Subject: Semi-automatic seeder for plug trays

Hello,

We supply small nurseries, and many of them still sow plug trays by hand. We want to offer them a semi-automatic seeder: the grower lays a filled tray on it, presses Start, and the machine makes a dent in each cell and drops one seed into it. We expect to sell 300 a year.

The main tray has 72 cells, 12 by 6 at a pitch of 42 mm. It measures 540 x 280 x 42 mm and weighs up to 5 kg filled. Growers also have trays with the same cells that are 35 to 65 mm high. Seed runs from fine flower seed to 4 mm pellets. The dents should be at least 8 mm deep; allow 20 N a cell for firm compost. We need 250 trays an hour with one operator, and exactly one seed in at least 95% of cells.

Potting sheds are wet and full of peat dust, and most have no socket near the bench. They do have compressed air at 6 bar with G1/4 fittings. People work standing, so the tray should lie 700 to 900 mm above the floor.

The machine must go through a 900 mm door and be no longer than 1,100 mm and no higher than 1,350 mm. Two people must be able to lift it, so 85 kg at most. One control within reach must take the force off everything that moves. Growers must be able to clear a blocked seed path without tools.

We can pay about €2,500 a machine. How and where you make it is up to you.

Regards,
Product manager, nursery equipment

## Design

**What the tray and the shed ask for**

250 trays an hour is 14.4 s a tray, tray change included. Twelve cells at 20 N make 240 N of punching force a row. The shed offers air and no socket, so every drive, and the sequence too, has to run on air. Axes: x across, y to the rear, z up from the floor.

**Dent, step, sow**

1. *One row at a time.* Working all 72 cells at once would need 72 needles and 72 × 20 = 1,440 N. Twelve needles and twelve punches do it in six cycles.
2. *The tray moves and the tools stand still.* The punches are at y 302 and the seed outlets at y 344, one pitch of 42 behind. A row is dented, stepped to the rear and sown.
3. *Air logic instead of a controller.* Plunger valves report the positions, and four air-piloted valves drive the cylinders and the vacuum. Electric drives would need a socket and sealed electronics. All piloted valves return by springs, so the cycle ends when the air goes.

**Stepping 42 mm without a motor**

4. *Pawl and rack.* A long cylinder knows only its two ends and would need a stop for each row. A short one, bore 20 and stroke 60, pushes a pawl into a rack with six notches. The spare 18 mm lets the pawl rise into its notch. It gives 0.6 × 314 = 188 N against about 48 N of drag (estimate).
5. *Drag on purpose.* The table must stop with the pawl. With its tray it weighs some 15 kg. At an estimated 260 mm/s, stopped over the cylinder's 15 mm cushion, it needs 15 × 0.26² / (2 × 0.015) = 34 N. Two sprung pins on the rack supply most of the drag, and a ball detent holds each row.
6. *The frame is the track.* Acetal V-wheels run in the slots of the 45 x 45 side rails. Separate linear guides would cost more and stand open to the peat. With the first row under the punches, the rear wheels take 240 × 240/260 / 2 = 111 N each, plus their share of the weight.

**Pressing twelve dents evenly**

7. *Cylinder.* Bore 25 gives 295 N. The return springs take about 63 N at the bottom and the punches' weight gives back some 15 N, which leaves 247 N, only 7 N above the 240 N before friction. Bore 32 would do; I take bore 40, 754 N, which still punches at half pressure. The price is a harder pinch.
8. *Depth.* The tips stand 12 above the 42 mm tray and travel 25, so they go 13 deep.
9. *Beam, 60 x 15, aluminium.* Over 715 mm between bolts, 240 N lifts its middle by FL³/48EI = 1.6 mm. At a full stall of 754 N the moment is 135 N m. On the 39 mm left beside the centre bore that is 92 MPa, against a yield point of about 240 MPa.
10. *Guiding.* Two hardened rods of 10 run in ball bushes, so the piston rod only pushes and pulls.

**Carrying a seed from trough to cell**

11. *Swing instead of lift and shift.* Two straight axes would need two cylinders and two sets of guides. One shaft swings the needles 40° from the trough to the drop tubes. The bore 16 cylinder pulls 104 N on a lever of at least 99 mm, about 10 N m. Even with all of its roughly 2 kg at the needle tips, 80 mm out, the bar needs 1.6 N m.
12. *Holding the seed.* At 0.5 bar a 0.6 mm needle holds 0.28 mm² × 0.05 N/mm² = 0.014 N, or 1.4 g. Finer needles fit the same Luer taper.
13. *Tubes.* The seeds fall through clear tubes with a bore of 11 to outlets 14 above the tray. With the needle manifold off its two star knobs, each tube lifts out by hand.
14. *Loosening the seed.* A piston vibrator shakes the trough on rubber mounts. At 0.25 mm and some 60 Hz that is 3.6 g, so the seeds hop.

**Trays of other heights**

15. Punches, tubes, needles and trough hang between two slotted side plates. These slide on foot plates, 61 up and 29 down, so one setting suits the whole tool set to the tray.

**Material and process at 300 a year and €2,500**

A €20,000 casting or moulding tool would put €67 on each machine in its first year. The price therefore rules out tooled castings and mouldings, and the shapes are those of sheet, bar and tube.

- Cabinet, panels, table, guides, index beam, trough: stainless 304, laser-cut and folded or sawn from tube, welded where they stay together. Painted mild steel is cheaper but rusts where the paint chips.
- Side and end rails: 6063 profile, sawn, drilled and tapped.
- Side plates, beam, bars, arms, crank: 6061 flat bar at stock thickness, sawn, drilled and milled only where needed.
- Needle manifold: its own 6063 section with gallery and slot. This is the one special section, and it saves a long bore.
- Wheels, axles, coupler, punches, tube tips: turned from acetal, 303 or 6061.
- Pawl: stainless 420, laser-cut, reamed and hardened.
- Rack: 304, laser-cut and drilled. Swing shaft: ground 303. Guide rods: hardened shafting. Drop tubes: sawn acrylic. Springs: coiled 304 wire.
- Bought: cylinders, valves, vibrator, ejector, filter-regulator, bearings, bushes, miniature rail, needles, knobs, feet, hinges, latch and fasteners.

**Hoses**

Air enters by a quick plug, a 10 mm hose, a venting hand valve and the G1/4 filter-regulator. Tubes are 6 mm for cylinders, vibrator and ejector air, 4 mm for signals and 8 mm for supply and vacuum. Those that rise from the cabinet pass the deck in grommets. The piloted valves sit on one plate that faces the door.

**Order of assembly**

1. Tack the frame round its folded panels, weld it, then tap the post caps in one jig.
2. Fit feet, regulator, the bench-tested valve plate and the door.
3. Build the indexer into the rail frame, leave the rear open, and screw the frame to the posts.
4. Roll the table in from the rear and close the frame with the rear end rail.
5. Bolt on the side plates, trough, outlet bar and dibbler.
6. Stand the tips in the outlet bar, fit the receiving bar and drop in the tubes.
7. Pass the shaft through; fit cylinder, crank, and the manifold with its needles.
8. Run the hoses and set guides, depth, vacuum and speed. The front guide, drawn at y 100, goes to y 77 for this tray.

For service, the valve plate comes out by four screws, once the tubes that leave it are unplugged, and the rack by one knob.

**Check against the brief**

- 250 trays an hour: missed at normal settings. The table is free after an estimated 11.8 s, which leaves 2.6 s to change trays. Opening the throttles may give about 4 s; to be tested. To meet it, two rows must be sown at a time, with 24 punches and needles, a longer step, stronger return springs and, against 24 × 20 = 480 N, a stiffer beam, punch carrier and table, at a cost and weight to be worked out. Or would fewer trays an hour do for the buyer?
- One seed in 95% of cells, fine seed to 4 mm: to be tested. The model has only needles of 0.6 mm bore; seed that would slip into them needs finer ones, to be chosen before release.
- Dents of 8 mm: to be tested. 13 less 1.6 for the beam and 0.7 for the punch carrier leaves 10.7, before the 3 mm table sheet sags. If less than 8 is left, the side plates must be set lower.
- 5 kg tray: the drive has 188 N against about 48 N; met. The sheet's sag is to be tested; too much would call for a rib under it.
- Trays 35 to 65 high: met; they need 7 of the 29 down and 23 of the 61 up.
- Tray height above the floor: met, 794 within 700 to 900.
- Size: met. Length about 990 of 1,100 with the air hose; width about 800 of 900 over shaft and hoses; height about 1,203, or 1,264 fully raised, of 1,350.
- 85 kg: met by estimate as drawn. The design mass is 70 kg, and my tally by groups comes to about 75 kg. The guard comes on top, and its weight has to be worked out.
- Air at 6 bar, G1/4, no socket: met at the regulator's G1/4 port. The hose that comes with it ends in a quick plug, which needs a matching coupling on the grower's fitting.
- One stop control: the latching button beside Start vents every drive. Two springs of 1.2 wire, 0.77 N/mm each and pressed in by 16, then hold the punches up with about 25 N against some 15 N of weight. Wire of 1.1 would give 17 N, only 2 N to spare. Whether the 10 N to spare also overcomes the friction of the cylinder's seals is to be tested; if not, the springs need thicker wire.
- Clearing the seed path without tools: met. Two star knobs free the manifold, then tubes and tips lift out and the needles pull off by hand.
- Wet sheds and peat dust: not shown. The sheet is stainless and nothing needs current, but the ball bushes are plain bearing steel. They must last in a trial with wet peat or give way to stainless ones.
- €2,500: not costed; the parts list must be priced before release. Stock sections, no casting or moulding tools and air logic serve it.

One that I can't accept: the punches have no guard and can press with 754 N, so a risk assessment must come before sale. Before release a guard must keep hands out, with a tray on the table and without. A fixed plate must leave more than 42 above the table for this tray to pass, and without a tray a hand fits under it. It has to be worked out how that gap closes when no tray is there, by a flap or by a valve that feels the tray, and how the sides and the rear are covered. The model doesn't have these changes yet: it still has no guard and tools for only one row at a time.

Weak spots that I accept: the needles blow air for as long as they rest over the tubes. The side guides can't be set to openings between 508 and 576 mm, because the wheel screws are in the way.

design.py (build123d, millimetres) builds the pieces and their assembly, and ends with product, the parts list, where each made piece names the folder of its shop programs. Its other words: bodies: what moves as one, the first standing still; joins: how the copies of a body hold; joints: a tree, each at 0 in the pose drawn; stops: copies that meet at the end of a range; loops: pins that close a linkage; couples: gears, screws, belts and cables; followers: pushed along until they touch; springs: their two ends; cables: drawn only; order: each copy with the way it comes from, and how far; show: about six seconds of the product at work; carries: the load of its use; yearly: how many are made in a year; spec: the ratings, loads, sizes and flows of such a product; drives: what moves each axis; tools: tool points with their payload. Part 1 of 4:

FILE: design.py
"""Semi-automatic plug tray seeder, worked by air: x across, y to the rear, z up."""
import math
from collections import namedtuple

from build123d import *


# Tray kit: 72 cells, 540 x 280 x 42; the punches dent it 13 deep
ROWS, CELLS, PITCH = 6, 12, 42
CELL_X = [(k - (CELLS - 1) / 2) * PITCH for k in range(CELLS)]
SIDES = (1, -1)  # right, left

# Cabinet
CAB_W, CAB_D, CAB_Z, DECK_Z, RAIL_Z = 680, 600, 29, 678, 735
TUBE, TUBE_T, TUBE_R = 38, 1.2, 2  # wall
POST_X, POST_Y = (CAB_W - TUBE) / 2, (TUBE / 2, CAB_D - TUBE / 2)
BAY_W, BAY_D, BAY_H = CAB_W - 2 * TUBE, CAB_D - 2 * TUBE, DECK_Z - CAB_Z - 2 * TUBE
BAY_Z = (CAB_Z + DECK_Z) / 2
CAP, CAP_T = 35.4, 10
SKIN, RETURN, PANEL_GAP, DOOR_GAP = 1.2, 15, 0.1, 2
HINGE_D, HINGE_L, HINGE_Z = 12, 75, (137, 566)
HINGE_X, HINGE_Y = CAB_W / 2 + HINGE_D / 2, TUBE + DOOR_GAP / 2
DOOR_OPEN, DOOR_T, DOOR_RETURN = 197, 2, 25  # sheet and edges bear a push when it lies back against the post
LATCH_Y, LATCH_Z, LATCH_W, LATCH_L, LATCH_T, LATCH_TOP = 520, 415, 30, 145, 6, 17
LATCH_SCREWS = (-30, -100)  # below the spindle
STRIP_W, STRIP_L, STRIP_T = 15, 150, 2
GROMMET_HOLE = 40
GROMMET_R = (100, 460)
GROMMET_L, GROMMET_INDEX = (-255, 395), (-150, 100)
LABEL_X, LABEL_Z, LABEL_W, LABEL_H = (5, -131), 514, 42, 26
RIVET_D, RIVET_HOLE, RIVET_EDGE = 2, 2.1, 4
THROTTLE_Z = 478
FRL_X, FRL_OUT, FRL_Z, FRL_BODY, FRL_FOOT = 160, 57, 497, 53, 45
FRL_SCREWS = (-17, 17)
WALL_X, WALL_T, WALL_L, WALL_Z, WALL_PASS = 60, 3, 490, (230, 560), 8  # the valve plate faces the door and comes out through it
STAY_W, STAY_T, STAY_L, STAY_HOLE_Y, STAY_HOLE_Z = 40, 4, 615, 234, (250, 540)

# Rail frame: 45 x 45 profile with slot 10
PROFILE, SLOT, LIP, SLOT_DEEP, SLOT_WIDE, CORE = 45, 10, 4, 14, 20, 6.8
FRAME_W, RAIL_L, RAIL_FRONT = 690, 980, -85
RAIL_X, RAIL_MID, RAIL_TOP = (FRAME_W - PROFILE) / 2, RAIL_Z + PROFILE / 2, RAIL_Z + PROFILE
SPAN = FRAME_W - 2 * PROFILE
END_RAIL_Y = (RAIL_FRONT + PROFILE / 2, RAIL_FRONT + RAIL_L - PROFILE / 2)
BUFFER_D, BUFFER_L = 20, 25
START_X, STOP_X, START_Y, START_Z, MUSHROOM = -150, -220, -25, 716, 30  # start and stop button under the front rail
START_W, START_T, START_SCREWS = 110, 3, (-14, 14)

# Table
TABLE_Z, TABLE_T, TABLE_W, TABLE_FRONT, TABLE_REAR = 794, 3, 670, -46, 398
TABLE_UNDER = TABLE_Z - TABLE_T
TABLE_LIP, APRON, APRON_W = 16, 39, 594
TRAVEL = END_RAIL_Y[1] - PROFILE / 2 - BUFFER_L - TABLE_REAR
CROSS_SLOT_Y, CROSS_SLOTS = (88, 294), ((188, 274), (293, 313))
LONG_SLOT_X, LONG_SLOT = 150, (-2, 143)
GUIDE_T, GUIDE_W, GUIDE_H, GUIDE_BOLT = 2, 24, 21, 14
GUIDE_X, GUIDE_L, STOP_GUIDE_Y, STOP_GUIDE_L = 243, 304, 100, 430  # the guides hold the tray by its outer cells, under the rim; the front one (12 to 157) sets the rearmost row under the punches: 77 for this kit
SPARE_Y = 383  # screw for a rear tray stop
WHEEL_X, WHEEL_Y, WHEEL_D, WHEEL_CREST = 283, (62, 322), 42.1, 4
WHEEL_UP, WHEEL_DOWN, ECCENTRIC, AXLE_AF = 7, 8.5, 0.8, 17
AXLE_H, JOURNAL, JOURNAL_L = TABLE_UNDER - RAIL_MID - WHEEL_UP, 7.98, 13.9
KNOB_Z = 775

# Indexer
RACK_X, RACK_T, RACK_Z, RACK_TOP = -80, 10, 755, 787
NOTCHES, NOTCH_L, NOTCH_DEEP, TONGUE = ROWS, 24, 6, 6
BEVEL_L, BEVEL_DEEP, BEVEL_H = 18, 4.5, 19  # leads drag pins and detent onto the rack's side
HANGER_Y, HANGER_W, HANGER_H, HANGER_TAB = RAIL_FRONT + PROFILE + BUFFER_L, 178, 14, (36, 44)
HAT_T, HAT_W, HAT_L, HAT_Y, HAT_X, HAT_Z, HAT_SCREWS = 4, 50, 680, 345, 296, 712, (-12, 12)
BED_X, BED_Y, BED_Z, BED_UP, NOSE_HOLE = (-110, -25), (135, 382), HAT_Z + HAT_T, 37, 23.5  # the cylinder is lined up in this hole
BED_SCREW_X, BED_SCREW_Y = -34, (332, 358)
INDEX_X, INDEX_Z, INDEX_STROKE = -59, 736, 60
FLOAT_D, FLOAT_L, FLOAT_STUD, FLOAT_DEEP = 21, 30, 11, 12  # floating joint
TRACK_W, TRACK_H, TRACK_L, TRACK_PITCH, TRACK_SINK = 12, 8, 120, 25, 4.5  # miniature profile rail 12
RUNNER_W, RUNNER_L, RUNNER_H, RUNNER_HOLES, RUNNER_DEEP = 27, 45.4, 13, 20, 3.5
CARRIER_W, CARRIER_L, CARRIER_H, CARRIER_Y, CARRIER_Z = 30, 76, 25, BED_Y[0] + 32 + FLOAT_L, BED_Z + RUNNER_H
PAWL_Y, PAWL_Z, PAWL_T, PAWL_DROP = CARRIER_Y + CARRIER_L / 2, 743.5, 8, 12
PAWL_TIP, PAWL_RAMP, PAWL_RIDE, PAWL_STOP = (36, 17), ((-43, -1.5), (-22, -9)), 3, (-15, -9.5)  # drawn in, the release pin stands 3 from the ramp's low end
PAWL_SHOULDER, PAWL_BUSH_D, PAWL_BUSH_L, PAWL_FLANGE_D, PAWL_FLANGE_T = 10, 10, 7.5, 15, 1  # the shoulder leaves pawl and flange 1 of side play
PAWL_ANCHOR, CARRIER_ANCHOR, ANCHOR_X, ANCHOR_NECK = (3, -14), (33, -9.5), -87, 2.5
PAWL_SPRING_D, PAWL_SPRING_WIRE, PAWL_SPRING_COILS, PAWL_SPRING_FREE = 5, 0.6, 24, 22
RUNNER_Y, PUSHED_TO = PAWL_Y + 1, PAWL_Y + PAWL_TIP[0] + INDEX_STROKE
STEP_RISE = 13  # spacers under the step valve
CHEEK_X, CHEEK_T, CHEEK_Y, CHEEK_H = -97, 12, (190, 370), 65
DETENT_Y, DETENT_Z, DETENT_HOLE = 352, 763, 2.5  # a shallow seat, which lets the table go without a jerk
DRAG_Y, DRAG_Z, DRAG_PRESS = (325, 301), 768, 3.5  # two sprung pins rub on the rack and stop the loaded table with the pawl
DRAGS = ("drag", "front drag")
LAST_X, LAST_Y, LAST_FOOT = 250, 574, (34, 62)  # the bracket's foot stands behind the post
ROLLER_D, ROLLER_OUT, ROLLER_PRESS, ROLLER_TRAVEL = 10, 22, 4, 6  # the last row valve switches at 1.5
CAM_W, CAM_Z, CAM_RAMP, CAM_RISE = 16, 745, 20, 8
CAM_Y = (LAST_Y - TRAVEL - 12, LAST_Y - ROWS * PITCH + 4)  # on the roller from the last row to the end of the travel
TRIP_T, TRIP_W, TRIP_L, TRIP_LONG, TRIP_OUT = 14, 24, 34, 46, 12
TRIP_PRESS, TRIP_TRAVEL = 2, 3.5  # the plunger valves switch at 1
TRIP_SCREW, TRIP_PORTS = (7, -21), (-14, -28)

# Gantry
PLATE_X, PLATE_T, PLATE_W, PLATE_Y, PLATE_Z, PLATE_H = 350, 15, 80, 354, 737, 405
PLATE_OUT, PLATE_MID = PLATE_X + PLATE_T, PLATE_Y + PLATE_W / 2
BAR_BOLT_X = PLATE_X + PLATE_T / 2
POCKET_W, POCKET_DEEP, POCKET_TOP, POCKET_R = 64.4, 5, 912, 8
FOOT_W, FOOT_T, FOOT_Z = 64, 10, (720, 876)
CLAMP_Y, CLAMP_Z, CLAMP_SLOT = (PLATE_MID - 14, PLATE_MID + 14), 833, (772, 868)
PUNCH_Y = 302
DROP_Y = PUNCH_Y + PITCH
BEAM_W, BEAM_T, BEAM_Z = 60, 15, 913
BEAM_TOP, BEAM_REAR = BEAM_Z + BEAM_T, PUNCH_Y + BEAM_W / 2
BLOCK_L, HANG_X = 43, 333
OUTLET_L, OUTLET_W, OUTLET_T, OUTLET_Z = 686, 30, 10, 872
RECEIVER_W, RECEIVER_H, RECEIVER_Z, RECEIVER_SLOT = 25, 30, 1016, (1026, 1036)
MOUTH, GATE, GATE_DEEP = 17, 10, 12
DROP_D, DROP_BORE, DROP_FUNNEL, DROP_HOLE, DROP_SEAT = 14, 11, 13.4, 14.5, 14  # each tube drops in through the receiving bar
TIP_D, TIP_UP, TIP_SPIGOT, TIP_DOWN, TIP_SEAT, TIP_BORE, TIP_LEAD = 18, 36, 15.9, 32, 12, 12, 1
DROP_Z = OUTLET_Z + OUTLET_T + TIP_UP - TIP_SEAT
DROP_L = RECEIVER_Z + DROP_SEAT - DROP_Z
TIE_X, TIE_TAIL = (-250, -153), 28
LOOP_AT, LOOP_HIGH, LOOP_TIES, TWIN = (CAB_W / 2 + 4, DECK_Z + 9), 702, (140, 175), 4.2  # the two tubes to the last row valve

# Dibbler
DIB_E, DIB_L, DIB_TG, DIB_OUT, DIB_PORT, DIB_STROKE = 54.5, 70, 38, 7, 8.2, 25
BAR_L, BAR_W, BAR_T, BAR_Z = 670, 30, 12, 876
BAR_TOP = BAR_Z + BAR_T
KIT_L, KIT_W, KIT_T, KIT_SCREW_X = 524, 25, 10, 252
PUNCH_D, PUNCH_TIP, PUNCH_L = 22, 17, 18
PUNCH_FORCE = 20  # N each, in compost
COUPLER_AF, COUPLER_L, COUPLER_STUD = 17, BEAM_Z + BEAM_T - DIB_OUT - BAR_TOP, 12
ROD_X, ROD_D, ROD_L = 128, 10, 113
BUSH_D, BUSH_L, BUSH_FLANGE, BUSH_FLANGE_T, BUSH_PCD = 19, 29, 40, 6, 29
SPRING_D, SPRING_WIRE, SPRING_COILS, SPRING_FREE = 14.5, 1.2, 10, 60
SPRING_L = BAR_TOP + ROD_L - BEAM_TOP - BUSH_L

# Needle bar
SHAFT_Y, SHAFT_Z, SHAFT_D, SHAFT_RIGHT, FLAT_W, FLAT_AT = 411, 1098, 11.98, 389, 12, 5
TILT, SWING = 35, 40
COLLAR_D, COLLAR_T, COLLAR_NOSE = 30, 12, 16
ARM_X, ARM_W, ARM_FRONT, ARM_REAR, ARM_UNDER, ARM_OVER = 168, 20, 50, 25, 12, 13
KNOB_SEAT, KNOB_SUNK = 16, 2
REACH, MANIFOLD_L, MANIFOLD_W, MANIFOLD_H, GALLERY, GALLERY_Z = 29, 560, 22, 28, 8.8, 9.5
T_SLOT, T_LIP, T_WIDE, T_DEEP = 6.6, 2, 12, 8.5
ELBOW_X, HOSE_RISE, Y_HALF, Y_TWIN = 105, 73, 25, 7.5
ADAPTER_L, HUB_L, NEEDLE_L = 7, 15, 35
CRANK_X, CRANK_T, CRANK_W, CRANK_L, CRANK_TAIL, CRANK_R, CRANK_DIP = -390, 12, 22, 138, 16, 109, 10
TRIP_R = 42
SWING_STROKE, SWING_X, PIVOT_Y = 75, CRANK_X + 1.6 + 4.5, 423  # pivot

# Trough
TROUGH_L, TROUGH_Y, TROUGH_Z = 556, 360, 1016  # a seed of 4 on the needle passes 2 over the front lip; for fine seed the trough is raised by up to 2.5
TROUGH = [(0, 11), (0, 0), (55, 0), (104, 13), (104, 31)]  # outer face, front lip to rear lip
TROUGH_END = [*TROUGH[1:], (0, 20)]
MOUNT_X, MOUNT_Y, MOUNT, SHAKE, VIBRATOR_STROKE = 262, (380, 404), 15, 0.25, 2
SHELF_T, SHELF_W, SHELF_Y, SHELF_L, SHELF_UP = 3, 50, 391, 100, 38
SHELF_BOLT_Y, SHELF_BOLT_Z, SHELF_SLOT = 385, 1025, (995, 1032)
VIBRATOR_Y, VIBRATOR_D, VIBRATOR_CAP, VIBRATOR_L, VIBRATOR_PORT = 393, 40, 41, 94, 63

# Standard sizes: ISO 4762, 4017, 7380, 4032, 4035, 10511, 7089, 7093, DIN 127; pipe threads G1/8 and G1/4
G18, G14 = 9.73, 13.16
TIGHT, LEAD_IN = 0.02, 0.4  # dowels and outer rings are pressed into holes that much under size
THREAD = {3: 0.5, 4: 0.7, 5: 0.8, 6: 1, 8: 1.25, 10: 1.5, 12: 1, 14: 1, 16: 2, 22: 1.5, 28: 1.5, 48: 1.5, G18: 0.907, G14: 1.337}
CLEAR = {3: 3.4, 4: 4.5, 5: 5.5, 6: 6.6, 8: 9}
CAP_HEAD, KEY = {3: 5.5, 4: 7, 5: 8.5, 6: 10, 8: 13}, {3: 2.5, 4: 3, 5: 4, 6: 5, 8: 6}
FLATS, HEX_HEAD = {4: 7, 5: 8, 6: 10, 8: 13, 10: 16}, {6: 4, 8: 5.3}
BUTTON = {4: 7.6, 5: 9.5, 6: 10.5}
NUT, THIN_NUT, LOCK_NUT = {4: 3.2, 5: 4.7, 6: 5.2, 8: 6.8}, {6: 3, 8: 4, 10: 5}, {4: 5, 6: 7}
SPRING_WASHER = (5.1, 9.2, 1.2)
WASHER, LARGE_WASHER = {4: (4.3, 9, 0.8), 5: (5.3, 10, 1), 6: (6.4, 12, 1.6), 8: (8.4, 16, 1.6)}, {6: (6.4, 18, 1.6), 8: (8.4, 24, 2)}
Air = namedtuple("Air", "bore barrel cap_d cap nose nose_l rod out thread_l pivot eye_w eye_hole eye_r port")  # ISO 6432
SWING_AIR = Air(16, 17.3, 20, 12, 16, 17, 6, 22, 16, 60 + SWING_STROKE, 12, 6, 8, 5)
INDEX_AIR = Air(20, 21.3, 27, 16, 22, 20, 8, 24, 20, 71 + INDEX_STROKE, 16, 8, 11, G18)
ROD_END_L = 30
Fitting = namedtuple("Fitting", "tube thread thread_l flats hex_h body axis reach")  # push-in fittings
ELBOW_8, ELBOW_6, ELBOW_M5 = Fitting(8, G18, 6, 13, 5, 15, 15, 23.5), Fitting(6, G18, 4.8, 13, 4, 12, 12, 20), Fitting(6, 5, 4, 8, 3, 11, 9.5, 19)
STRAIGHT_6, STRAIGHT_10 = Fitting(6, G18, 6, 13, 5, 11.8, 0, 19), Fitting(10, G14, 8, 17, 6, 16.5, 0, 22)
FLOW_NUT, FLOW_NUT_H, FLOW_STEM, FLOW_KNOB, FLOW_KNOB_H, FLOW_H = 7, 2.5, 3, 6, 4, 24  # the needle screw of a flow control elbow M5

X, Y, Z = Vector(1, 0, 0), Vector(0, 1, 0), Vector(0, 0, 1)
UP, DOWN = (Align.CENTER, Align.CENTER, Align.MIN), (Align.CENTER, Align.CENTER, Align.MAX)


def turned(point, angle):
    c, s = math.cos(math.radians(angle)), math.sin(math.radians(angle))
    return point[0] * c - point[1] * s, point[0] * s + point[1] * c


def facing(point, way, x=None):
    """A place at point whose z axis runs along way."""
    return Plane(origin=point, z_dir=way, x_dir=x).location


# Places that follow from the sizes
ARMS = Pos(0, SHAFT_Y, SHAFT_Z) * Rot(-TILT, 0, 0)
CRANK = Pos(0, SHAFT_Y, SHAFT_Z) * Rot(CRANK_DIP, 0, 0)
MANIFOLD = ARMS * Pos(0, -REACH, -ARM_UNDER - MANIFOLD_H)
CRANK_PIN = (CRANK * Pos(SWING_X, -CRANK_R, 0)).position
TRIP_PIN = (CRANK * Pos(0, -TRIP_R, 0)).position
SWING_LONG = SWING_AIR.pivot + SWING_STROKE + SWING_AIR.out + 4 + ROD_END_L
PIVOT = Vector(SWING_X, PIVOT_Y, CRANK_PIN.Z - math.sqrt(SWING_LONG**2 - (PIVOT_Y - CRANK_PIN.Y) ** 2))
SWING_WAY = (CRANK_PIN - PIVOT).normalized()
SWING_CYLINDER = facing(PIVOT + SWING_WAY * SWING_AIR.pivot, SWING_WAY, -X)
INDEX_CYLINDER = facing((INDEX_X, BED_Y[0], INDEX_Z), Y, -Z)
DIB_CYLINDER = facing((0, PUNCH_Y, BEAM_TOP + DIB_L), -Z, Y)
RELEASE_VALVE = facing((-PLATE_OUT - TRIP_T / 2, TRIP_PIN.Y, TRIP_PIN.Z + 3 + TRIP_OUT - TRIP_PRESS), -Z, Y)
RAISED_VALVE = facing((BAR_L / 2 + TRIP_T / 2, PUNCH_Y, BEAM_Z - TRIP_OUT + TRIP_PRESS), Z, Y)
STEP_VALVE = facing((INDEX_X, CARRIER_Y + CARRIER_L + INDEX_STROKE + TRIP_OUT - TRIP_PRESS, BED_Z + STEP_RISE + TRIP_T / 2), -Y, X)
WHEEL_SCREW_Z = RAIL_MID - WHEEL_UP - WASHER[5][2] - SPRING_WASHER[2]
LAST_Z = CAM_Z + ROLLER_PRESS - ROLLER_OUT
LAST_VALVE = facing((LAST_X, LAST_Y, LAST_Z), Z, Y)
START_VALVE, STOP_VALVE = [facing((x, START_Y, START_Z), -Y, X) for x in (START_X, STOP_X)]
BUTTONS_X = (START_X + STOP_X) / 2
TRACK, RUNNER = Pos(INDEX_X, RUNNER_Y + INDEX_STROKE / 2, BED_Z), Pos(INDEX_X, RUNNER_Y, BED_Z)
PAWL_HOOK = Vector(ANCHOR_X, PAWL_Y, PAWL_Z) + Vector(0, *turned(PAWL_ANCHOR, -PAWL_DROP))
CARRIER_HOOK = Vector(ANCHOR_X, PAWL_Y, PAWL_Z) + Vector(0, *CARRIER_ANCHOR)
PAWL_PULL, PAWL_SPRING_L = (CARRIER_HOOK - PAWL_HOOK).normalized(), (CARRIER_HOOK - PAWL_HOOK).length - ANCHOR_NECK


def trip_screws(valve, side):
    """The two screw holes of a plunger valve, on one of its faces."""
    return [(valve * Pos(s * TRIP_SCREW[0], side * TRIP_T / 2, TRIP_SCREW[1])).position for s in SIDES]


def release_pin():
    """The pin of 6 that the pawl's tail rides up when the cylinder is drawn in."""
    (y0, z0), (y1, z1) = PAWL_RAMP
    along = Vector(y1 - y0, z1 - z0).normalized()
    y, z = turned((y1 - PAWL_RIDE * along.X + 3 * along.Y, z1 - PAWL_RIDE * along.Y - 3 * along.X), -PAWL_DROP)
    return PAWL_Y + y, PAWL_Z + z


# Holes: where each starts, the way in, size, depth; kind is drill, flat, ream or tap; sink is a countersink's diameter
Bore = namedtuple("Bore", "at into d depth kind blind sink", defaults=("drill", False, 0))


def clearance(at, into, screw, depth, sunk=False):
    return Bore(at, into, CLEAR[screw], depth, sink=2.24 * screw * sunk)


def tapped(at, into, screw, depth, blind=False):
    return Bore(at, into, screw, depth, "tap", blind)


def reamed(at, into, d, depth, blind=False):
    return Bore(at, into, d, depth, "ream", blind, d + 2 * LEAD_IN)


def tap_drill(d):
    return {8: 6.8, G18: 8.8}.get(d, d - THREAD[d])


def drill(holes):
    for hole in holes:
        with Locations(facing(hole.at, hole.into)):
            Cylinder(hole.d / 2, hole.depth, align=UP, mode=Mode.SUBTRACT)
            if hole.kind == "tap" and hole.blind:
                Cylinder(tap_drill(hole.d) / 2, hole.depth + 2 * THREAD[hole.d], align=UP, mode=Mode.SUBTRACT)
            if hole.sink:
                Cone(hole.sink / 2, hole.d / 2, (hole.sink - hole.d) / 2, align=UP, mode=Mode.SUBTRACT)


def threads(holes):
    return [thread(h.d, h.at, Vector(h.at) + h.into * h.depth) for h in holes if h.kind == "tap"]


def thread(d, start, end, male=False, pitch=None):
    return {"male": male, "d": d, "pitch": pitch or THREAD[d], "from": list(Vector(start)), "to": list(Vector(end))}


def folded(path, t, plane):
    """The section of a bent sheet that lies left of path, with an inside radius of one thickness."""
    points = [Vector(*p) for p in path]
    ways = [(b - a).normalized() for a, b in zip(points, points[1:])]
    before, after = ways[:1] + ways, ways + ways[-1:]
    inner = [p + Z.cross(a + b) * (t / (1 + a.dot(b))) for p, a, b in zip(points, before, after)]
    with BuildSketch() as section:
        with BuildLine():
            Polyline(*points, *inner[::-1], close=True)
        make_face()
        for p, q, a, b in list(zip(points, inner, before, after))[1:-1]:
            for corner, radius in zip((p, q), (t, 2 * t) if a.cross(b).Z < 0 else (2 * t, t)):
                fillet(section.vertices().sort_by_distance(corner)[0], radius)
    return plane * section.sketch


def polygon(points, plane=Plane.XY, radius=0):
    with BuildSketch() as sketch:
        with BuildLine():
            Polyline(*points, close=True)
        make_face()
        if radius:
            fillet(sketch.vertices(), radius)
    return plane * sketch.sketch


def lathe(profile):
    """A solid of revolution about z from (radius, z) corners."""
    with BuildPart() as part:
        revolve(polygon(profile, Plane.XZ), axis=Axis.Z)
    return part.part


def hexagon(flats, z0, z1):
    """A hexagon bar with its corners turned off."""
    r, edge = flats / math.sqrt(3) + 0.01, flats * 0.06
    with BuildPart() as part:
        with BuildSketch(Plane.XY.offset(z0)):
            RegularPolygon(flats / 2, 6, major_radius=False)
        extrude(amount=z1 - z0)
        add(lathe([(0, z0), (flats / 2 - 0.02, z0), (r, z0 + edge), (r, z1 - edge), (flats / 2 - 0.02, z1), (0, z1)]), mode=Mode.INTERSECT)
    return part.part


def drilled_bar(x, y, z, holes):
    """A length of flat bar between the given limits, with its holes."""
    with BuildPart() as bar:
        with BuildSketch(Plane.XY.offset(z[0])):
            with Locations((sum(x) / 2, sum(y) / 2)):
                Rectangle(x[1] - x[0], y[1] - y[0])
        extrude(amount=z[1] - z[0])
        drill(holes)
    return bar.part


def about(size):
    return -size / 2, size / 2


# ---------------------------------------------------------------- Cabinet
POST_L = RAIL_Z - CAB_Z
VENT_HOLES = [Bore((0, -TUBE / 2, 0), Y, 4, TUBE_T)]
POST_CAP_HOLES = [tapped((RAIL_X - POST_X, 0, CAP_T), -Z, 8, CAP_T)]  # all four from one jig, once the frame is welded
FOOT_CAP_HOLES = [tapped((0, 0, CAP_T), -Z, 10, CAP_T)]
LABEL_CORNERS = [(s * (LABEL_W / 2 - RIVET_EDGE), t * (LABEL_H / 2 - RIVET_EDGE)) for s in SIDES for t in SIDES]
RIVETS = [(x + dx, LABEL_Z + dz) for x in LABEL_X for dx, dz in LABEL_CORNERS]


def square_tube(length, holes=()):
    with BuildPart() as tube:
        with BuildSketch():
            RectangleRounded(TUBE, TUBE, TUBE_R)
            RectangleRounded(TUBE - 2 * TUBE_T, TUBE - 2 * TUBE_T, TUBE_R - TUBE_T, mode=Mode.SUBTRACT)
        extrude(amount=length / 2, both=True)
        drill(holes)
    return tube.part


def make_post():
    return square_tube(POST_L)


def make_cross_tube():
    return square_tube(BAY_W, VENT_HOLES)


def make_side_tube():
    return square_tube(BAY_D, VENT_HOLES)


def tube_cap(holes):
    with BuildPart() as cap:
        with BuildSketch():
            RectangleRounded(CAP, CAP, 1.5)
        extrude(amount=CAP_T)
        drill(holes)
    return cap.part


def make_post_cap():
    return tube_cap(POST_CAP_HOLES)


def make_foot_cap():
    return tube_cap(FOOT_CAP_HOLES)


def pan(w, h, gap, holes=(), t=SKIN, edge=RETURN):
    """A panel for an opening w x h, its outer face on z = 0 and its four edges folded in; holes are (x, y, diameter)."""
    w, h = w / 2 - gap, h / 2 - gap
    with BuildPart() as panel:
        extrude(folded([(-w, edge), (-w, 0), (w, 0), (w, edge)], t, Plane.XZ), amount=h - 2 * t, both=True)
        extrude(folded([(-h, edge), (-h, 0), (h, 0), (h, edge)], t, Plane.YZ), amount=w - 2 * t, both=True)
        drill([Bore((x, y, 0), Z, d, t) for x, y, d in holes])
    return panel.part


def make_front_panel():
    return pan(BAY_W, BAY_H, PANEL_GAP)


def make_rear_panel():
    throttles = [(x, THROTTLE_Z - BAY_Z, 12.4) for x in LABEL_X]
    bracket = [(FRL_X + x, FRL_Z + FRL_FOOT - BAY_Z, CLEAR[5]) for x in FRL_SCREWS]
    rivets = [(x, z - BAY_Z, RIVET_HOLE) for x, z in RIVETS]
    return pan(BAY_W, BAY_H, PANEL_GAP, [(FRL_X, FRL_Z - BAY_Z, 14.4), *throttles, *bracket, *rivets])


def make_side_panel():
    return pan(BAY_D, BAY_H, PANEL_GAP)


def make_floor_panel():
    return pan(BAY_W, BAY_D, PANEL_GAP)


def make_deck():
    return pan(BAY_W, BAY_D, PANEL_GAP, [(x, CAB_D / 2 - y, GROMMET_HOLE) for x, y in (GROMMET_R, GROMMET_L, GROMMET_INDEX)])


def make_door():
    x, y = CAB_D / 2 - LATCH_Y, LATCH_Z - BAY_Z
    return pan(BAY_D, BAY_H, DOOR_GAP, [(x, y, 18.4), *[(x, y + down, CLEAR[4]) for down in LATCH_SCREWS]], DOOR_T, DOOR_RETURN)


def make_door_stop():
    return drilled_bar(about(STRIP_W), about(STRIP_L), (0, STRIP_T), [])


def make_label():
    with BuildPart() as label:
        with BuildSketch():
            RectangleRounded(LABEL_W, LABEL_H, 1.5)
            with Locations(*LABEL_CORNERS):
                Circle(RIVET_HOLE / 2, mode=Mode.SUBTRACT)
        extrude(amount=SKIN)
    return label.part


# Air units on the valve plate: half the distances between the two screws, and y, z of each copy's middle
UNITS = {"Valve manifold": (54, 20, [(300, 420)]), "Air distributor": (40, 18, [(465, 420)]), "Dump valve": (28, 21, [(470, 330)]),
         "Run valve": (28, 18, [(120, 325)]), "Shuttle valve": (18, 18, [(205, 325), (300, 525)]), "And valve": (18, 18, [(120, 455)]),
         "Pilot distributor": (18, 18, [(120, 390), (475, 525), (120, 525)]), "Timing reservoir": (28, 24, [(205, 525)]), "Swing tee": (28, 18, [(385, 525)]),
         "Vacuum ejector": (28, 18, [(400, 262)]), "Vacuum filter": (24, 22, [(215, 262)])}
UNIT_SCREWS = [(y + s * a, z + s * b) for a, b, middles in UNITS.values() for y, z in middles for s in SIDES]
WALL_SCREWS = [(CAB_D / 2 + s * STAY_HOLE_Y, z) for s in SIDES for z in STAY_HOLE_Z]
WALL_HOLES = [tapped((y, z, WALL_T), -Z, 4, WALL_T) for y, z in UNIT_SCREWS]
STAY_Y = (BAY_D - STAY_W) / 2
STAY_HOLES = [tapped((STAY_HOLE_Y - STAY_Y, z - BAY_Z, STAY_T / 2), -Z, 6, STAY_T) for z in STAY_HOLE_Z]


def make_valve_plate():
    """Its four wide holes take up what the welded stays stray."""
    return drilled_bar(((CAB_D - WALL_L) / 2, (CAB_D + WALL_L) / 2), WALL_Z, (0, WALL_T), WALL_HOLES + [Bore((y, z, 0), Z, WALL_PASS, WALL_T) for y, z in WALL_SCREWS])


def make_plate_stay():
    return drilled_bar(about(STAY_W), about(STAY_L), about(STAY_T), STAY_HOLES)


# ---------------------------------------------------------------- Rail frame
def rail_section():
    """Outline and corner voids of the slotted profile."""
    half, mouth, wide = PROFILE / 2, SLOT / 2, SLOT_WIDE / 2
    flank = [(half, mouth + 1), (half - 1, mouth), (half - LIP, mouth), (half - LIP, wide), (wide + 2, wide), (half - SLOT_DEEP, half - SLOT_DEEP - 2)]
    side = [(half, 1.5 - half), *[(x, -y) for x, y in flank], *flank[::-1], (half, half - 1.5), (half - 0.44, half - 0.44)]
    void = [(wide + 2.5, wide + 2.5), (half - 2, wide + 2.5), (half - 2, half - 2), (wide + 2.5, half - 2)]
    quarters = (0, 90, 180, 270)
    return [turned(p, a) for a in quarters for p in side], [[turned(p, a) for p in void] for a in quarters]


def rail(length, holes):
    rim, voids = rail_section()
    with BuildPart() as part:
        with BuildSketch():
            add(polygon(rim))
            for void in voids:
                add(polygon(void), mode=Mode.SUBTRACT)
            Circle(CORE / 2, mode=Mode.SUBTRACT)
        extrude(amount=length / 2, both=True)
        drill(holes)
    return part.part


def rail_screw_hole(y, into):
    at = Vector(0, 0, y - RAIL_FRONT - RAIL_L / 2) - into * (PROFILE / 2)
    return [Bore(at, into, 14, SLOT_DEEP, "flat", True), clearance(at, into, 8, PROFILE)]


# Each rail lies along z with its outer face to +x
SIDE_RAIL_HOLES = {s: [h for y in POST_Y for h in rail_screw_hole(y, Y * s)] + [h for y in END_RAIL_Y for h in rail_screw_hole(y, -X)] for s in SIDES}
END_RAIL_HOLES = [tapped((0, 0, s * SPAN / 2), -Z * s, 8, 24) for s in SIDES]


def make_right_rail():
    return rail(RAIL_L, SIDE_RAIL_HOLES[1])


def make_left_rail():
    return rail(RAIL_L, SIDE_RAIL_HOLES[-1])


def make_end_rail():
    return rail(SPAN, END_RAIL_HOLES)


def make_start_bracket():
    with BuildPart() as bracket:
        extrude(folded([(START_Y, START_Z - 12), (START_Y, RAIL_Z), (END_RAIL_Y[0] - 12, RAIL_Z)], START_T, Plane.YZ), amount=START_W / 2, both=True)
        drill([clearance((x, END_RAIL_Y[0], RAIL_Z), -Z, 6, START_T) for x in START_SCREWS])
        drill([Bore((x - BUTTONS_X, START_Y, START_Z), -Y, 12.4, START_T) for x in (START_X, STOP_X)])
    return bracket.part


# ---------------------------------------------------------------- Table
def make_table():
    section = [(TABLE_FRONT, TABLE_LIP), (TABLE_FRONT, -TABLE_T), (TABLE_REAR - TABLE_T, -TABLE_T), (TABLE_REAR - TABLE_T, -APRON)]
    with BuildPart() as table:
        extrude(folded(section, TABLE_T, Plane.YZ), amount=TABLE_W / 2, both=True)
        with Locations(*[(s * (APRON_W + TABLE_W) / 2, TABLE_REAR, 0) for s in SIDES]):
            Box(TABLE_W, 4 * TABLE_T, 3 * APRON, mode=Mode.SUBTRACT)  # the apron runs between the rails
        with BuildSketch():
            for x0, x1 in CROSS_SLOTS:
                with Locations(*[(s * (x0 + x1) / 2, y) for s in SIDES for y in CROSS_SLOT_Y]):
                    SlotCenterToCenter(x1 - x0, CLEAR[6])
            with Locations(*[(s * LONG_SLOT_X, sum(LONG_SLOT) / 2) for s in SIDES]):
                SlotCenterToCenter(LONG_SLOT[1] - LONG_SLOT[0], CLEAR[6], rotation=90)
            with Locations(*[(s * WHEEL_X, y + ECCENTRIC) for s in SIDES for y in WHEEL_Y], (0, SPARE_Y)):
                Circle(CLEAR[6] / 2)
        extrude(amount=-TABLE_T, mode=Mode.SUBTRACT)
        drill([clearance((s * RACK_X, TABLE_REAR, KNOB_Z - TABLE_Z), -Y, 6, TABLE_T) for s in SIDES])
    return table.part


def tray_guide(length, bolts):
    """An angle along y; the tray bears on x = 0."""
    with BuildPart() as guide:
        extrude(folded([(0, GUIDE_H), (0, 0), (GUIDE_W, 0)], GUIDE_T, Plane.XZ), amount=length / 2, both=True)
        chamfer(guide.edges().filter_by(Axis.X).group_by(Axis.Z)[-1], 7)
        drill([clearance((GUIDE_BOLT, s * bolts / 2, 0), Z, 6, GUIDE_T) for s in SIDES])
    return guide.part


def make_side_guide():
    return tray_guide(GUIDE_L, CROSS_SLOT_Y[1] - CROSS_SLOT_Y[0])


def make_front_guide():
    return tray_guide(STOP_GUIDE_L, 2 * LONG_SLOT_X)


def make_rack_hanger():
    """Carries the rack's nose in either of two notches; its tab meets the front buffer."""
    with BuildPart() as hanger:
        with BuildSketch():
            Rectangle(HANGER_W, HANGER_H, align=(Align.CENTER, Align.MAX))
            Rectangle(*HANGER_TAB, align=(Align.CENTER, Align.MAX))
            with Locations(*[(s * RACK_X, 0) for s in SIDES]):
                Rectangle(RACK_T + 0.4, TABLE_UNDER - RACK_TOP + TONGUE, align=(Align.CENTER, Align.MAX), mode=Mode.SUBTRACT)
        extrude(amount=TABLE_T)
    return hanger.part


def make_last_row_cam():
    """A skid under the table, with a ramp at its rear end."""
    (front, foot), run = CAM_Y, CAM_RISE / math.tan(math.radians(CAM_RAMP))
    with BuildPart() as cam:
        section = folded([(front, TABLE_UNDER), (front, CAM_Z), (foot, CAM_Z), (foot + run, CAM_Z + CAM_RISE), (foot + run, TABLE_UNDER)], TABLE_T, Plane.YZ)
        extrude(section, amount=CAM_W / 2, both=True)
    return cam.part


RACK_END, RACK_SHOULDER = TABLE_REAR - TABLE_T, HANGER_Y + TABLE_T + 3
RACK_BEVEL = [Vector(RACK_SHOULDER + BEVEL_L, RACK_Z, -RACK_T / 2), Vector(RACK_SHOULDER, RACK_Z, BEVEL_DEEP - RACK_T / 2)]
RACK_HOLES = [tapped((RACK_END, KNOB_Z, 0), -X, 6, 16, True), *[Bore((DETENT_Y - k * PITCH, DETENT_Z, RACK_T / 2), -Z, DETENT_HOLE, RACK_T) for k in range(NOTCHES + 1)]]


def make_rack():
    shoulder, nose = RACK_SHOULDER, HANGER_Y - 4
    faces = [PUSHED_TO - k * PITCH for k in range(NOTCHES, 0, -1)]
    notches = [p for y in faces for p in ((y - NOTCH_L, RACK_Z), (y - 2, RACK_Z + NOTCH_DEEP), (y, RACK_Z + NOTCH_DEEP), (y, RACK_Z))]
    ends = [(RACK_END, RACK_Z), (RACK_END, RACK_TOP), (nose, RACK_TOP), (nose, RACK_TOP - TONGUE), (shoulder, RACK_TOP - TONGUE), (shoulder, RACK_Z)]
    with BuildPart() as rack:
        extrude(polygon(notches + ends), amount=RACK_T / 2, both=True)
        wedge = [(p.X, p.Z) for p in RACK_BEVEL] + [(shoulder, -RACK_T / 2)]
        extrude(polygon(wedge, Plane.XZ.offset(-RACK_Z)), amount=BEVEL_H, dir=Y, mode=Mode.SUBTRACT)
        drill(RACK_HOLES)
    return rack.part


WHEEL_FLANK = WHEEL_D / 2 + WHEEL_CREST / 2
WHEEL_OUTSIDE = [(WHEEL_FLANK - WHEEL_UP, WHEEL_UP), (WHEEL_D / 2, WHEEL_CREST / 2), (WHEEL_D / 2, -WHEEL_CREST / 2), (WHEEL_FLANK - WHEEL_UP, -WHEEL_UP), (WHEEL_FLANK - WHEEL_UP, -WHEEL_DOWN)]
WHEEL_SEAT, WHEEL_HOLE = 21.91, 18  # two 608 bearings, pressed in onto a lip that carries the table


def make_wheel():
    seat = WHEEL_SEAT / 2
    return lathe([*WHEEL_OUTSIDE, (WHEEL_HOLE / 2, -WHEEL_DOWN), (WHEEL_HOLE / 2, -WHEEL_UP), (seat, -WHEEL_UP), (seat, WHEEL_UP - 0.5), (seat + 0.5, WHEEL_UP)])


AXLE_NECK, AXLE_NECK_L = 12, 3
AXLE_HOLES = [tapped((0, ECCENTRIC, AXLE_H), -Z, 6, 12, True), tapped((0, 0, -JOURNAL_L), Z, 5, 11, True)]


def make_wheel_axle():
    with BuildPart() as axle:
        with BuildSketch(Plane.XY.offset(AXLE_NECK_L)):
            RegularPolygon(AXLE_AF / 2, 6, major_radius=False)
        extrude(amount=AXLE_H - AXLE_NECK_L)
        Cylinder(AXLE_NECK / 2, AXLE_NECK_L, align=UP)
        Cylinder(JOURNAL / 2, JOURNAL_L, align=DOWN)
        chamfer(axle.edges().sort_by(Axis.Z)[0], 0.4)
        drill(AXLE_HOLES)
    return axle.part


# ---------------------------------------------------------------- Indexer
def make_index_beam():
    low, high = HAT_Z - HAT_T, RAIL_Z - HAT_T
    half = [(HAT_X, low), (HAT_X, high), (HAT_L / 2, high)]
    with BuildPart() as beam:
        extrude(folded([(-x, z) for x, z in half[::-1]] + half, HAT_T, Plane.XZ), amount=HAT_W / 2, both=True)
        drill([clearance((s * RAIL_X, y, high), Z, 8, HAT_T) for s in SIDES for y in HAT_SCREWS])
        drill([clearance((x, y - HAT_Y, low), Z, 6, HAT_T) for x in (CHEEK_X, BED_SCREW_X) for y in BED_SCREW_Y])
    return beam.part


TRACK_SCREWS = [(TRACK * Pos(0, k * TRACK_PITCH, 0)).position for k in (-2, -1, 0, 1, 2)]
BED_HOLES = [*[tapped(p - Z * STEP_RISE, -Z, 4, HAT_T) for p in trip_screws(STEP_VALVE, -1)], *[tapped(p, -Z, 3, HAT_T) for p in TRACK_SCREWS],
             Bore((INDEX_X, BED_Y[0], INDEX_Z), Y, NOSE_HOLE, HAT_T)]


def make_index_bed():
    with BuildPart() as bed:
        section = folded([(BED_Y[0], BED_Z + BED_UP), (BED_Y[0], HAT_Z), (BED_Y[1], HAT_Z)], HAT_T, Plane.YZ.offset(BED_X[0]))
        extrude(section, amount=BED_X[1] - BED_X[0], dir=X)
        drill([clearance((x, y, HAT_Z), Z, 6, HAT_T) for x in (CHEEK_X, BED_SCREW_X) for y in BED_SCREW_Y])
        drill([clearance((CHEEK_X, PAWL_Y, HAT_Z), Z, 6, HAT_T), *BED_HOLES])
    return bed.part


CARRIER_SIDE = INDEX_X - CARRIER_W / 2
CARRIER_BOX = ((CARRIER_SIDE, CARRIER_SIDE + CARRIER_W), (CARRIER_Y, CARRIER_Y + CARRIER_L), (CARRIER_Z, CARRIER_Z + CARRIER_H))
RUNNER_SCREWS = [(s * RUNNER_HOLES / 2, t * RUNNER_HOLES / 2) for s in SIDES for t in SIDES]
CARRIER_SEATS, CARRIER_SINK = [(INDEX_X + x, RUNNER_Y + y, CARRIER_Z + CARRIER_H) for x, y in RUNNER_SCREWS], 3
CARRIER_HOLES = [tapped((INDEX_X, CARRIER_Y, INDEX_Z), Y, 8, FLOAT_STUD + 2, True), tapped((CARRIER_SIDE, PAWL_Y, PAWL_Z), X, 6, 13, True),
                 tapped((CARRIER_SIDE, CARRIER_HOOK.Y, CARRIER_HOOK.Z), X, 4, 9, True),
                 Bore((CARRIER_SIDE, PAWL_Y + PAWL_STOP[0], PAWL_Z + PAWL_STOP[1]), X, 5, CARRIER_W, sink=5 + 2 * LEAD_IN),
                 *[hole for p in CARRIER_SEATS for hole in (clearance(p, -Z, 3, CARRIER_H), Bore(p, -Z, 6.5, CARRIER_SINK, "flat", True))]]


def make_pawl_carrier():
    return drilled_bar(*CARRIER_BOX, CARRIER_HOLES)


PAWL_HOLES = [reamed((0, 0, PAWL_T), -Z, PAWL_BUSH_D - 0.1, PAWL_T), tapped((*PAWL_ANCHOR, 0), Z, 4, PAWL_T)]


def make_pawl():
    """The spring pulls on its lug and lifts the tip into the rack; the tail's ramp of 20 degrees starts above the release pin."""
    (tip_y, tip_z), tail_y, rest = PAWL_TIP, PAWL_RAMP[0][0], PAWL_STOP[1] + 2.5
    lug_y, lug_z = PAWL_ANCHOR
    outline = [(tip_y, tip_z - 8), PAWL_TIP, (4, 8.5), (-2, 8.5), (tail_y, 0), *PAWL_RAMP, (-19, rest), (-9, rest), (lug_y - 7, lug_z - 5), (lug_y + 6, lug_z - 5), (12, -6)]
    with BuildPart() as pawl:
        extrude(polygon(outline), amount=PAWL_T, dir=Z)
        drill(PAWL_HOLES)
    return pawl.part


def make_pawl_spring():
    """A tension spring, hooked into the grooves of two anchors."""
    return make_ring(PAWL_SPRING_D - 2 * PAWL_SPRING_WIRE, PAWL_SPRING_D, PAWL_SPRING_L)


CHEEK_BOX = ((CHEEK_X - CHEEK_T / 2, CHEEK_X + CHEEK_T / 2), CHEEK_Y, (BED_Z, BED_Z + CHEEK_H))
CHEEK_HOLES = [tapped((CHEEK_BOX[0][0], DETENT_Y, DETENT_Z), X, 8, CHEEK_T), reamed((CHEEK_BOX[0][0], *release_pin()), X, 6 - TIGHT, CHEEK_T),
               *[tapped((CHEEK_BOX[0][0], y, DRAG_Z), X, 16, CHEEK_T) for y in DRAG_Y], *[tapped((CHEEK_X, y, BED_Z), Z, 6, 15, True) for y in (PAWL_Y, *BED_SCREW_Y)]]


def make_index_cheek():
    return drilled_bar(*CHEEK_BOX, CHEEK_HOLES)


LAST_FACE = LAST_X + TRIP_T / 2
LAST_HOLES = [tapped((LAST_FACE, s * TRIP_SCREW[0], LAST_Z + TRIP_SCREW[1]), X, 4, HAT_T) for s in SIDES]


def make_valve_bracket():
    """Slides in the rail's slot to set the last row."""
    low, (front, rear) = LAST_Z + TRIP_SCREW[1] - 9, LAST_FOOT
    with BuildPart() as bracket:
        extrude(folded([(RAIL_X + 14, RAIL_Z), (LAST_FACE, RAIL_Z), (LAST_FACE, low)], HAT_T, Plane.XZ.offset(-front)), amount=rear - front, dir=Y)
        add(drilled_bar((LAST_FACE, LAST_FACE + HAT_T), (-TRIP_W / 2 - 2, front), (low, low + 18), []))
        drill([clearance((RAIL_X, (front + rear) / 2, RAIL_Z), -Z, 8, HAT_T), *LAST_HOLES])
    return bracket.part


# ---------------------------------------------------------------- Gantry
def plate_holes(s):
    outer = s * PLATE_T / 2
    holes = [reamed((outer, SHAFT_Y, SHAFT_Z), -X * s, 28 - TIGHT, 8, True), Bore((outer, SHAFT_Y, SHAFT_Z), -X * s, 19, PLATE_T)]  # bearing 6001
    holes += [tapped((0, PLATE_Y, z), Y, 8, 19, True) for z in (BEAM_Z + BEAM_T / 2, RECEIVER_SLOT[0])]
    if s < 0:
        holes += [tapped((outer, PIVOT.Y, PIVOT.Z), X, 6, PLATE_T - POCKET_DEEP)]
        holes += [tapped((outer, p.Y, p.Z), X, 4, 9, True) for p in trip_screws(RELEASE_VALVE, 1)]
    return holes


PLATE_SLOTS = [(y, *CLAMP_SLOT, CLEAR[8]) for y in CLAMP_Y] + [(SHELF_BOLT_Y, *SHELF_SLOT, CLEAR[6])]


def gantry_plate(s):
    with BuildPart() as plate:
        with BuildSketch(Plane.YZ):
            with Locations((PLATE_MID, PLATE_Z + PLATE_H / 2)):
                Rectangle(PLATE_W, PLATE_H)
            for y, z0, z1, width in PLATE_SLOTS:
                with Locations((y, (z0 + z1) / 2)):
                    SlotCenterToCenter(z1 - z0, width, rotation=90, mode=Mode.SUBTRACT)
        extrude(amount=PLATE_T / 2, both=True)
        with BuildSketch(Plane.YZ.offset(-s * PLATE_T / 2)):  # the foot plate slides in this pocket
            with Locations((PLATE_MID, POCKET_TOP)):
                RectangleRounded(POCKET_W, PLATE_H, POCKET_R, align=(Align.CENTER, Align.MAX))
        extrude(amount=s * POCKET_DEEP, mode=Mode.SUBTRACT)
        drill(plate_holes(s))
    return plate.part


def make_right_plate():
    return gantry_plate(1)


def make_left_plate():
    return gantry_plate(-1)


FOOT_BOX = ((0, FOOT_T), about(FOOT_W), FOOT_Z)
FOOT_HOLES = [clearance((FOOT_T, y - PLATE_MID, z), -X, 8, FOOT_T, z == RAIL_MID) for y in CLAMP_Y for z in (RAIL_MID, CLAMP_Z)]


def make_foot_plate():
    return drilled_bar(*FOOT_BOX, FOOT_HOLES)


BUSH_SCREWS = [(s * ROD_X + x, y) for s in SIDES for x, y in (turned((BUSH_PCD / 2, 0), a) for a in (45, 135, 225, 315))]
DIB_SCREWS = [(s * DIB_TG / 2, -s * DIB_TG / 2) for s in SIDES]
BEAM_BOX = (about(2 * PLATE_OUT), about(BEAM_W), (0, BEAM_T))
BEAM_HOLES = [Bore((0, 0, BEAM_T), -Z, 21, BEAM_T), *[Bore((s * ROD_X, 0, BEAM_T), -Z, 12, BEAM_T) for s in SIDES],
              *[tapped((x, y, BEAM_T), -Z, 4, 9, True) for x, y in BUSH_SCREWS], *[tapped((x, y, BEAM_T), -Z, 5, BEAM_T) for x, y in DIB_SCREWS],
              *[clearance((s * BAR_BOLT_X, -BEAM_W / 2, BEAM_T / 2), Y, 8, BEAM_W) for s in SIDES]]


def make_beam():
    return drilled_bar(*BEAM_BOX, BEAM_HOLES)


BLOCK_BOX = ((PLATE_OUT - BLOCK_L, PLATE_OUT), (BEAM_REAR, PLATE_Y), about(BEAM_T))
BLOCK_HOLES = [clearance((BAR_BOLT_X, BEAM_REAR, 0), Y, 8, PLATE_Y - BEAM_REAR), tapped((HANG_X, DROP_Y, BEAM_T / 2), -Z, 6, BEAM_T)]


def make_beam_block():
    """Sets the punches one row ahead of the tubes."""
    return drilled_bar(*BLOCK_BOX, BLOCK_HOLES)


OUTLET_BOX = (about(OUTLET_L), about(OUTLET_W), (0, OUTLET_T))
OUTLET_HOLES = [*[Bore((x, 0, OUTLET_T), -Z, 16, OUTLET_T) for x in CELL_X], *[clearance((s * HANG_X, 0, OUTLET_T), -Z, 6, OUTLET_T) for s in SIDES]]


def make_outlet_bar():
    return drilled_bar(*OUTLET_BOX, OUTLET_HOLES)


SPACER_D, SPACER_BORE, HANG_L = 10, 6.2, BEAM_Z - OUTLET_Z - OUTLET_T


def make_outlet_spacer():
    return lathe([(SPACER_BORE / 2, 0), (SPACER_D / 2, 0), (SPACER_D / 2, HANG_L), (SPACER_BORE / 2, HANG_L)])


STUD_AF, STUD_JOURNAL, STUD_FOOT, STUD_TIP = 10, 5.96, 9.5, 7
STUD_NECK, STUD_NECK_L = 9, 3  # the rear carriage bolt's head passes under the hexagon when the gantry is lowered
STUD_HEX = -SWING_X - PLATE_OUT - SWING_AIR.eye_w / 2 - 0.15

STUD_SHOULDER, STUD_RELIEF = STUD_HEX + SWING_AIR.eye_w + 0.3, {6: (4.6, 2), 4: (3, 1.2)}


def threaded_end(d, shoulder, length, way):
    """Corners of a threaded end, from its tip over its relief to the shoulder."""
    neck, relief = STUD_RELIEF[d]
    return [(r, shoulder + way * z) for r, z in ((d / 2 - 0.6, length), (d / 2, length - 0.6), (d / 2, relief), (neck / 2, relief), (neck / 2, 0))]


def make_pivot_stud():
    """Its neck is drawn tight against the plate; the swing cylinder's eye turns on the journal."""
    foot, tip = threaded_end(6, 0, STUD_FOOT, -1), threaded_end(4, STUD_SHOULDER, STUD_TIP, 1)
    with BuildPart() as stud:
        with BuildSketch(Plane.XY.offset(STUD_NECK_L)):
            RegularPolygon(STUD_AF / 2, 6, major_radius=False)
        extrude(amount=STUD_HEX - STUD_NECK_L)
        Cylinder(STUD_NECK / 2, STUD_NECK_L, align=UP)
        add(lathe([(0, -STUD_FOOT), *foot, (STUD_JOURNAL / 2, 0), (STUD_JOURNAL / 2, STUD_SHOULDER), *tip[::-1], (0, STUD_SHOULDER + STUD_TIP)]))
    return stud.part


RECEIVER_BOX = (about(2 * PLATE_OUT), (PLATE_Y - RECEIVER_W - DROP_Y, PLATE_Y - DROP_Y), (0, RECEIVER_H))
RECEIVER_HOLES = [Bore((x, 0, RECEIVER_H), -Z, DROP_HOLE, RECEIVER_H, sink=MOUTH) for x in CELL_X]


def make_receiving_bar():
    with BuildPart() as bar:
        add(drilled_bar(*RECEIVER_BOX, RECEIVER_HOLES))
        with Locations(*[(x, 0, RECEIVER_H) for x in CELL_X]):
            Box(GATE, RECEIVER_W, GATE_DEEP, align=(Align.CENTER, Align.MIN, Align.MAX), mode=Mode.SUBTRACT)  # the needle swings in here
        with BuildSketch(Plane.XZ):
            with Locations(*[(s * BAR_BOLT_X, sum(RECEIVER_SLOT) / 2 - RECEIVER_Z) for s in SIDES]):
                SlotCenterToCenter(RECEIVER_SLOT[1] - RECEIVER_SLOT[0], CLEAR[8], rotation=90)
        extrude(amount=RECEIVER_W, both=True, mode=Mode.SUBTRACT)
    return bar.part


DROP_HOLES = [Bore((0, 0, DROP_L), -Z, DROP_BORE, 2, sink=DROP_FUNNEL)]


def make_drop_tube():
    """Its upper end is countersunk, so that no seed stays on the rim."""
    with BuildPart() as tube:
        add(make_ring(DROP_BORE, DROP_D, DROP_L))
        drill(DROP_HOLES)
    return tube.part


TIP_OUTSIDE = [(TIP_SPIGOT / 2 - 0.5, -TIP_DOWN), (TIP_SPIGOT / 2, 0.5 - TIP_DOWN), (TIP_SPIGOT / 2, 0), (TIP_D / 2, 0), (TIP_D / 2, TIP_UP)]
TIP_SOCKET = [(DROP_HOLE / 2 + TIP_LEAD, TIP_UP), (DROP_HOLE / 2, TIP_UP - TIP_LEAD), (DROP_HOLE / 2, TIP_UP - TIP_SEAT), (TIP_BORE / 2, TIP_UP - TIP_SEAT)]


def make_drop_tip():
    return lathe([*TIP_OUTSIDE, *TIP_SOCKET, (TIP_BORE / 2, -TIP_DOWN)])


# ---------------------------------------------------------------- Dibbler
BAR_BOX = (about(BAR_L), about(BAR_W), (0, BAR_T))
BAR_HOLES = [clearance((0, 0, 0), Z, 8, BAR_T, True), *[clearance((s * ROD_X, 0, 0), Z, 6, BAR_T, True) for s in SIDES],
             *[tapped((s * KIT_SCREW_X, 0, 0), Z, 6, BAR_T) for s in SIDES], *[tapped((BAR_L / 2, s * TRIP_SCREW[0], BAR_T / 2), -X, 4, 13, True) for s in SIDES]]
KIT_BOX = (about(KIT_L), about(KIT_W), (-KIT_T, 0))
KIT_HOLES = [*[clearance((x, 0, 0), -Z, 5, KIT_T, True) for x in CELL_X], *[clearance((s * KIT_SCREW_X, 0, 0), -Z, 6, KIT_T) for s in SIDES]]


def make_punch_carrier():
    return drilled_bar(*BAR_BOX, BAR_HOLES)


def make_punch_strip():
    return drilled_bar(*KIT_BOX, KIT_HOLES)


PUNCH_HOLES, PUNCH_ROUND = [tapped((0, 0, 0), -Z, 5, 11.5, True)], 2


def make_punch():
    with BuildPart() as punch:
        Cone(PUNCH_TIP / 2, PUNCH_D / 2, PUNCH_L, align=DOWN)
        fillet(punch.edges().sort_by(Axis.Z)[0], PUNCH_ROUND)
        drill(PUNCH_HOLES)
    return punch.part


COUPLER_HOLES, RELIEF_D, RELIEF_L = [tapped((0, 0, 0), Z, 8, 16, True)], 6.2, 2.5


def make_coupler():
    top = COUPLER_L + COUPLER_STUD
    with BuildPart() as coupler:
        with BuildSketch():
            RegularPolygon(COUPLER_AF / 2, 6, major_radius=False)
        extrude(amount=COUPLER_L)
        add(lathe([(0, COUPLER_L), (RELIEF_D / 2, COUPLER_L), (RELIEF_D / 2, COUPLER_L + RELIEF_L), (4, COUPLER_L + RELIEF_L), (4, top - 1), (3, top), (0, top)]))
        drill(COUPLER_HOLES)
    return coupler.part


ROD_HOLES = [tapped((0, 0, 0), Z, 6, 15, True), tapped((0, 0, ROD_L), -Z, 6, 15, True)]


def make_guide_rod():
    with BuildPart() as rod:
        Cylinder(ROD_D / 2, ROD_L, align=UP)
        chamfer(rod.edges().filter_by(GeomType.CIRCLE), 0.5)
        drill(ROD_HOLES)
    return rod.part


def make_return_spring():
    return lathe([(SPRING_D / 2 - SPRING_WIRE, 0), (SPRING_D / 2, 0), (SPRING_D / 2, SPRING_L), (SPRING_D / 2 - SPRING_WIRE, SPRING_L)])


# ---------------------------------------------------------------- Needle bar
SHAFT_LEFT, CRANK_MID = CRANK_X - CRANK_T, CRANK_X - CRANK_T / 2
PIN_WAY = Vector(0, *turned((0, 1), TILT + CRANK_DIP))
SHAFT_HOLES, SHAFT_EDGE = [Bore(X * CRANK_MID + PIN_WAY * 6, -PIN_WAY, 4, 12, "ream")], 0.7


def make_swing_shaft():
    with BuildPart() as shaft:
        with BuildSketch(Plane.YZ.offset(SHAFT_LEFT)):
            Circle(SHAFT_D / 2)
        extrude(amount=SHAFT_RIGHT - SHAFT_LEFT)
        chamfer(shaft.edges().filter_by(GeomType.CIRCLE), SHAFT_EDGE)
        with Locations(*[(s * ARM_X, FLAT_AT, 0) for s in SIDES]):
            Box(FLAT_W, SHAFT_D, SHAFT_D, align=(Align.CENTER, Align.MIN, Align.CENTER), mode=Mode.SUBTRACT)  # flats for the set screws
        drill(SHAFT_HOLES)
    return shaft.part


COLLAR_OUTSIDE = [(COLLAR_NOSE / 2, 0), (COLLAR_NOSE / 2, 1), (COLLAR_D / 2 - 0.5, 1), (COLLAR_D / 2, 1.5), (COLLAR_D / 2, COLLAR_T - 0.5), (COLLAR_D / 2 - 0.5, COLLAR_T)]
COLLAR_SCREW = (COLLAR_T + 1) / 2
COLLAR_HOLES = [tapped((COLLAR_D / 2, 0, COLLAR_SCREW), -X, 6, 11)]


def make_collar():
    with BuildPart() as collar:
        add(lathe([(6, 0), *COLLAR_OUTSIDE, (6, COLLAR_T)]))
        drill(COLLAR_HOLES)
    return collar.part


ARM_BOX = (about(ARM_W), (-ARM_FRONT, ARM_REAR), (-ARM_UNDER, ARM_OVER))
ARM_HOLES = [tapped((0, ARM_REAR, 0), -Y, 6, ARM_REAR - 4), clearance((0, -REACH, ARM_OVER), -Z, 6, ARM_UNDER + ARM_OVER), reamed((ARM_W / 2, 0, 0), -X, 12, ARM_W),
             Bore((0, -REACH, ARM_OVER), -Z, KNOB_SEAT, KNOB_SUNK, "flat", True)]


def make_arm():
    return drilled_bar(*ARM_BOX, ARM_HOLES)


CRANK_BOX = ((-CRANK_T, 0), (-CRANK_L, CRANK_TAIL), about(CRANK_W))
CRANK_HOLES = [reamed((0, 0, 0), -X, 12, CRANK_T), reamed((0, -TRIP_R, 0), -X, 6 - TIGHT, CRANK_T), tapped((0, -CRANK_R, 0), -X, 6, CRANK_T),
               reamed((-CRANK_T / 2, 0, CRANK_W / 2), -Z, 4 - TIGHT, CRANK_W)]


def make_crank():
    return drilled_bar(*CRANK_BOX, CRANK_HOLES)


def manifold_section():
    half, top = MANIFOLD_W / 2, MANIFOLD_H
    side = [(half - 1, 0), (half, 1), (half, top - 1), (half - 1, top), (T_SLOT / 2, top), (T_SLOT / 2, top - T_LIP), (T_WIDE / 2, top - T_LIP), (T_WIDE / 2, top - T_DEEP)]
    return side + [(-y, z) for y, z in side[::-1]]


MANIFOLD_HOLES = [*[tapped((x, 0, 0), Z, 5, GALLERY_Z - 2) for x in CELL_X], *[tapped((s * ELBOW_X, -MANIFOLD_W / 2, GALLERY_Z), Y, G18, 8, True) for s in SIDES],
                  *[tapped((s * MANIFOLD_L / 2, 0, GALLERY_Z), -X * s, G18, 11) for s in SIDES]]
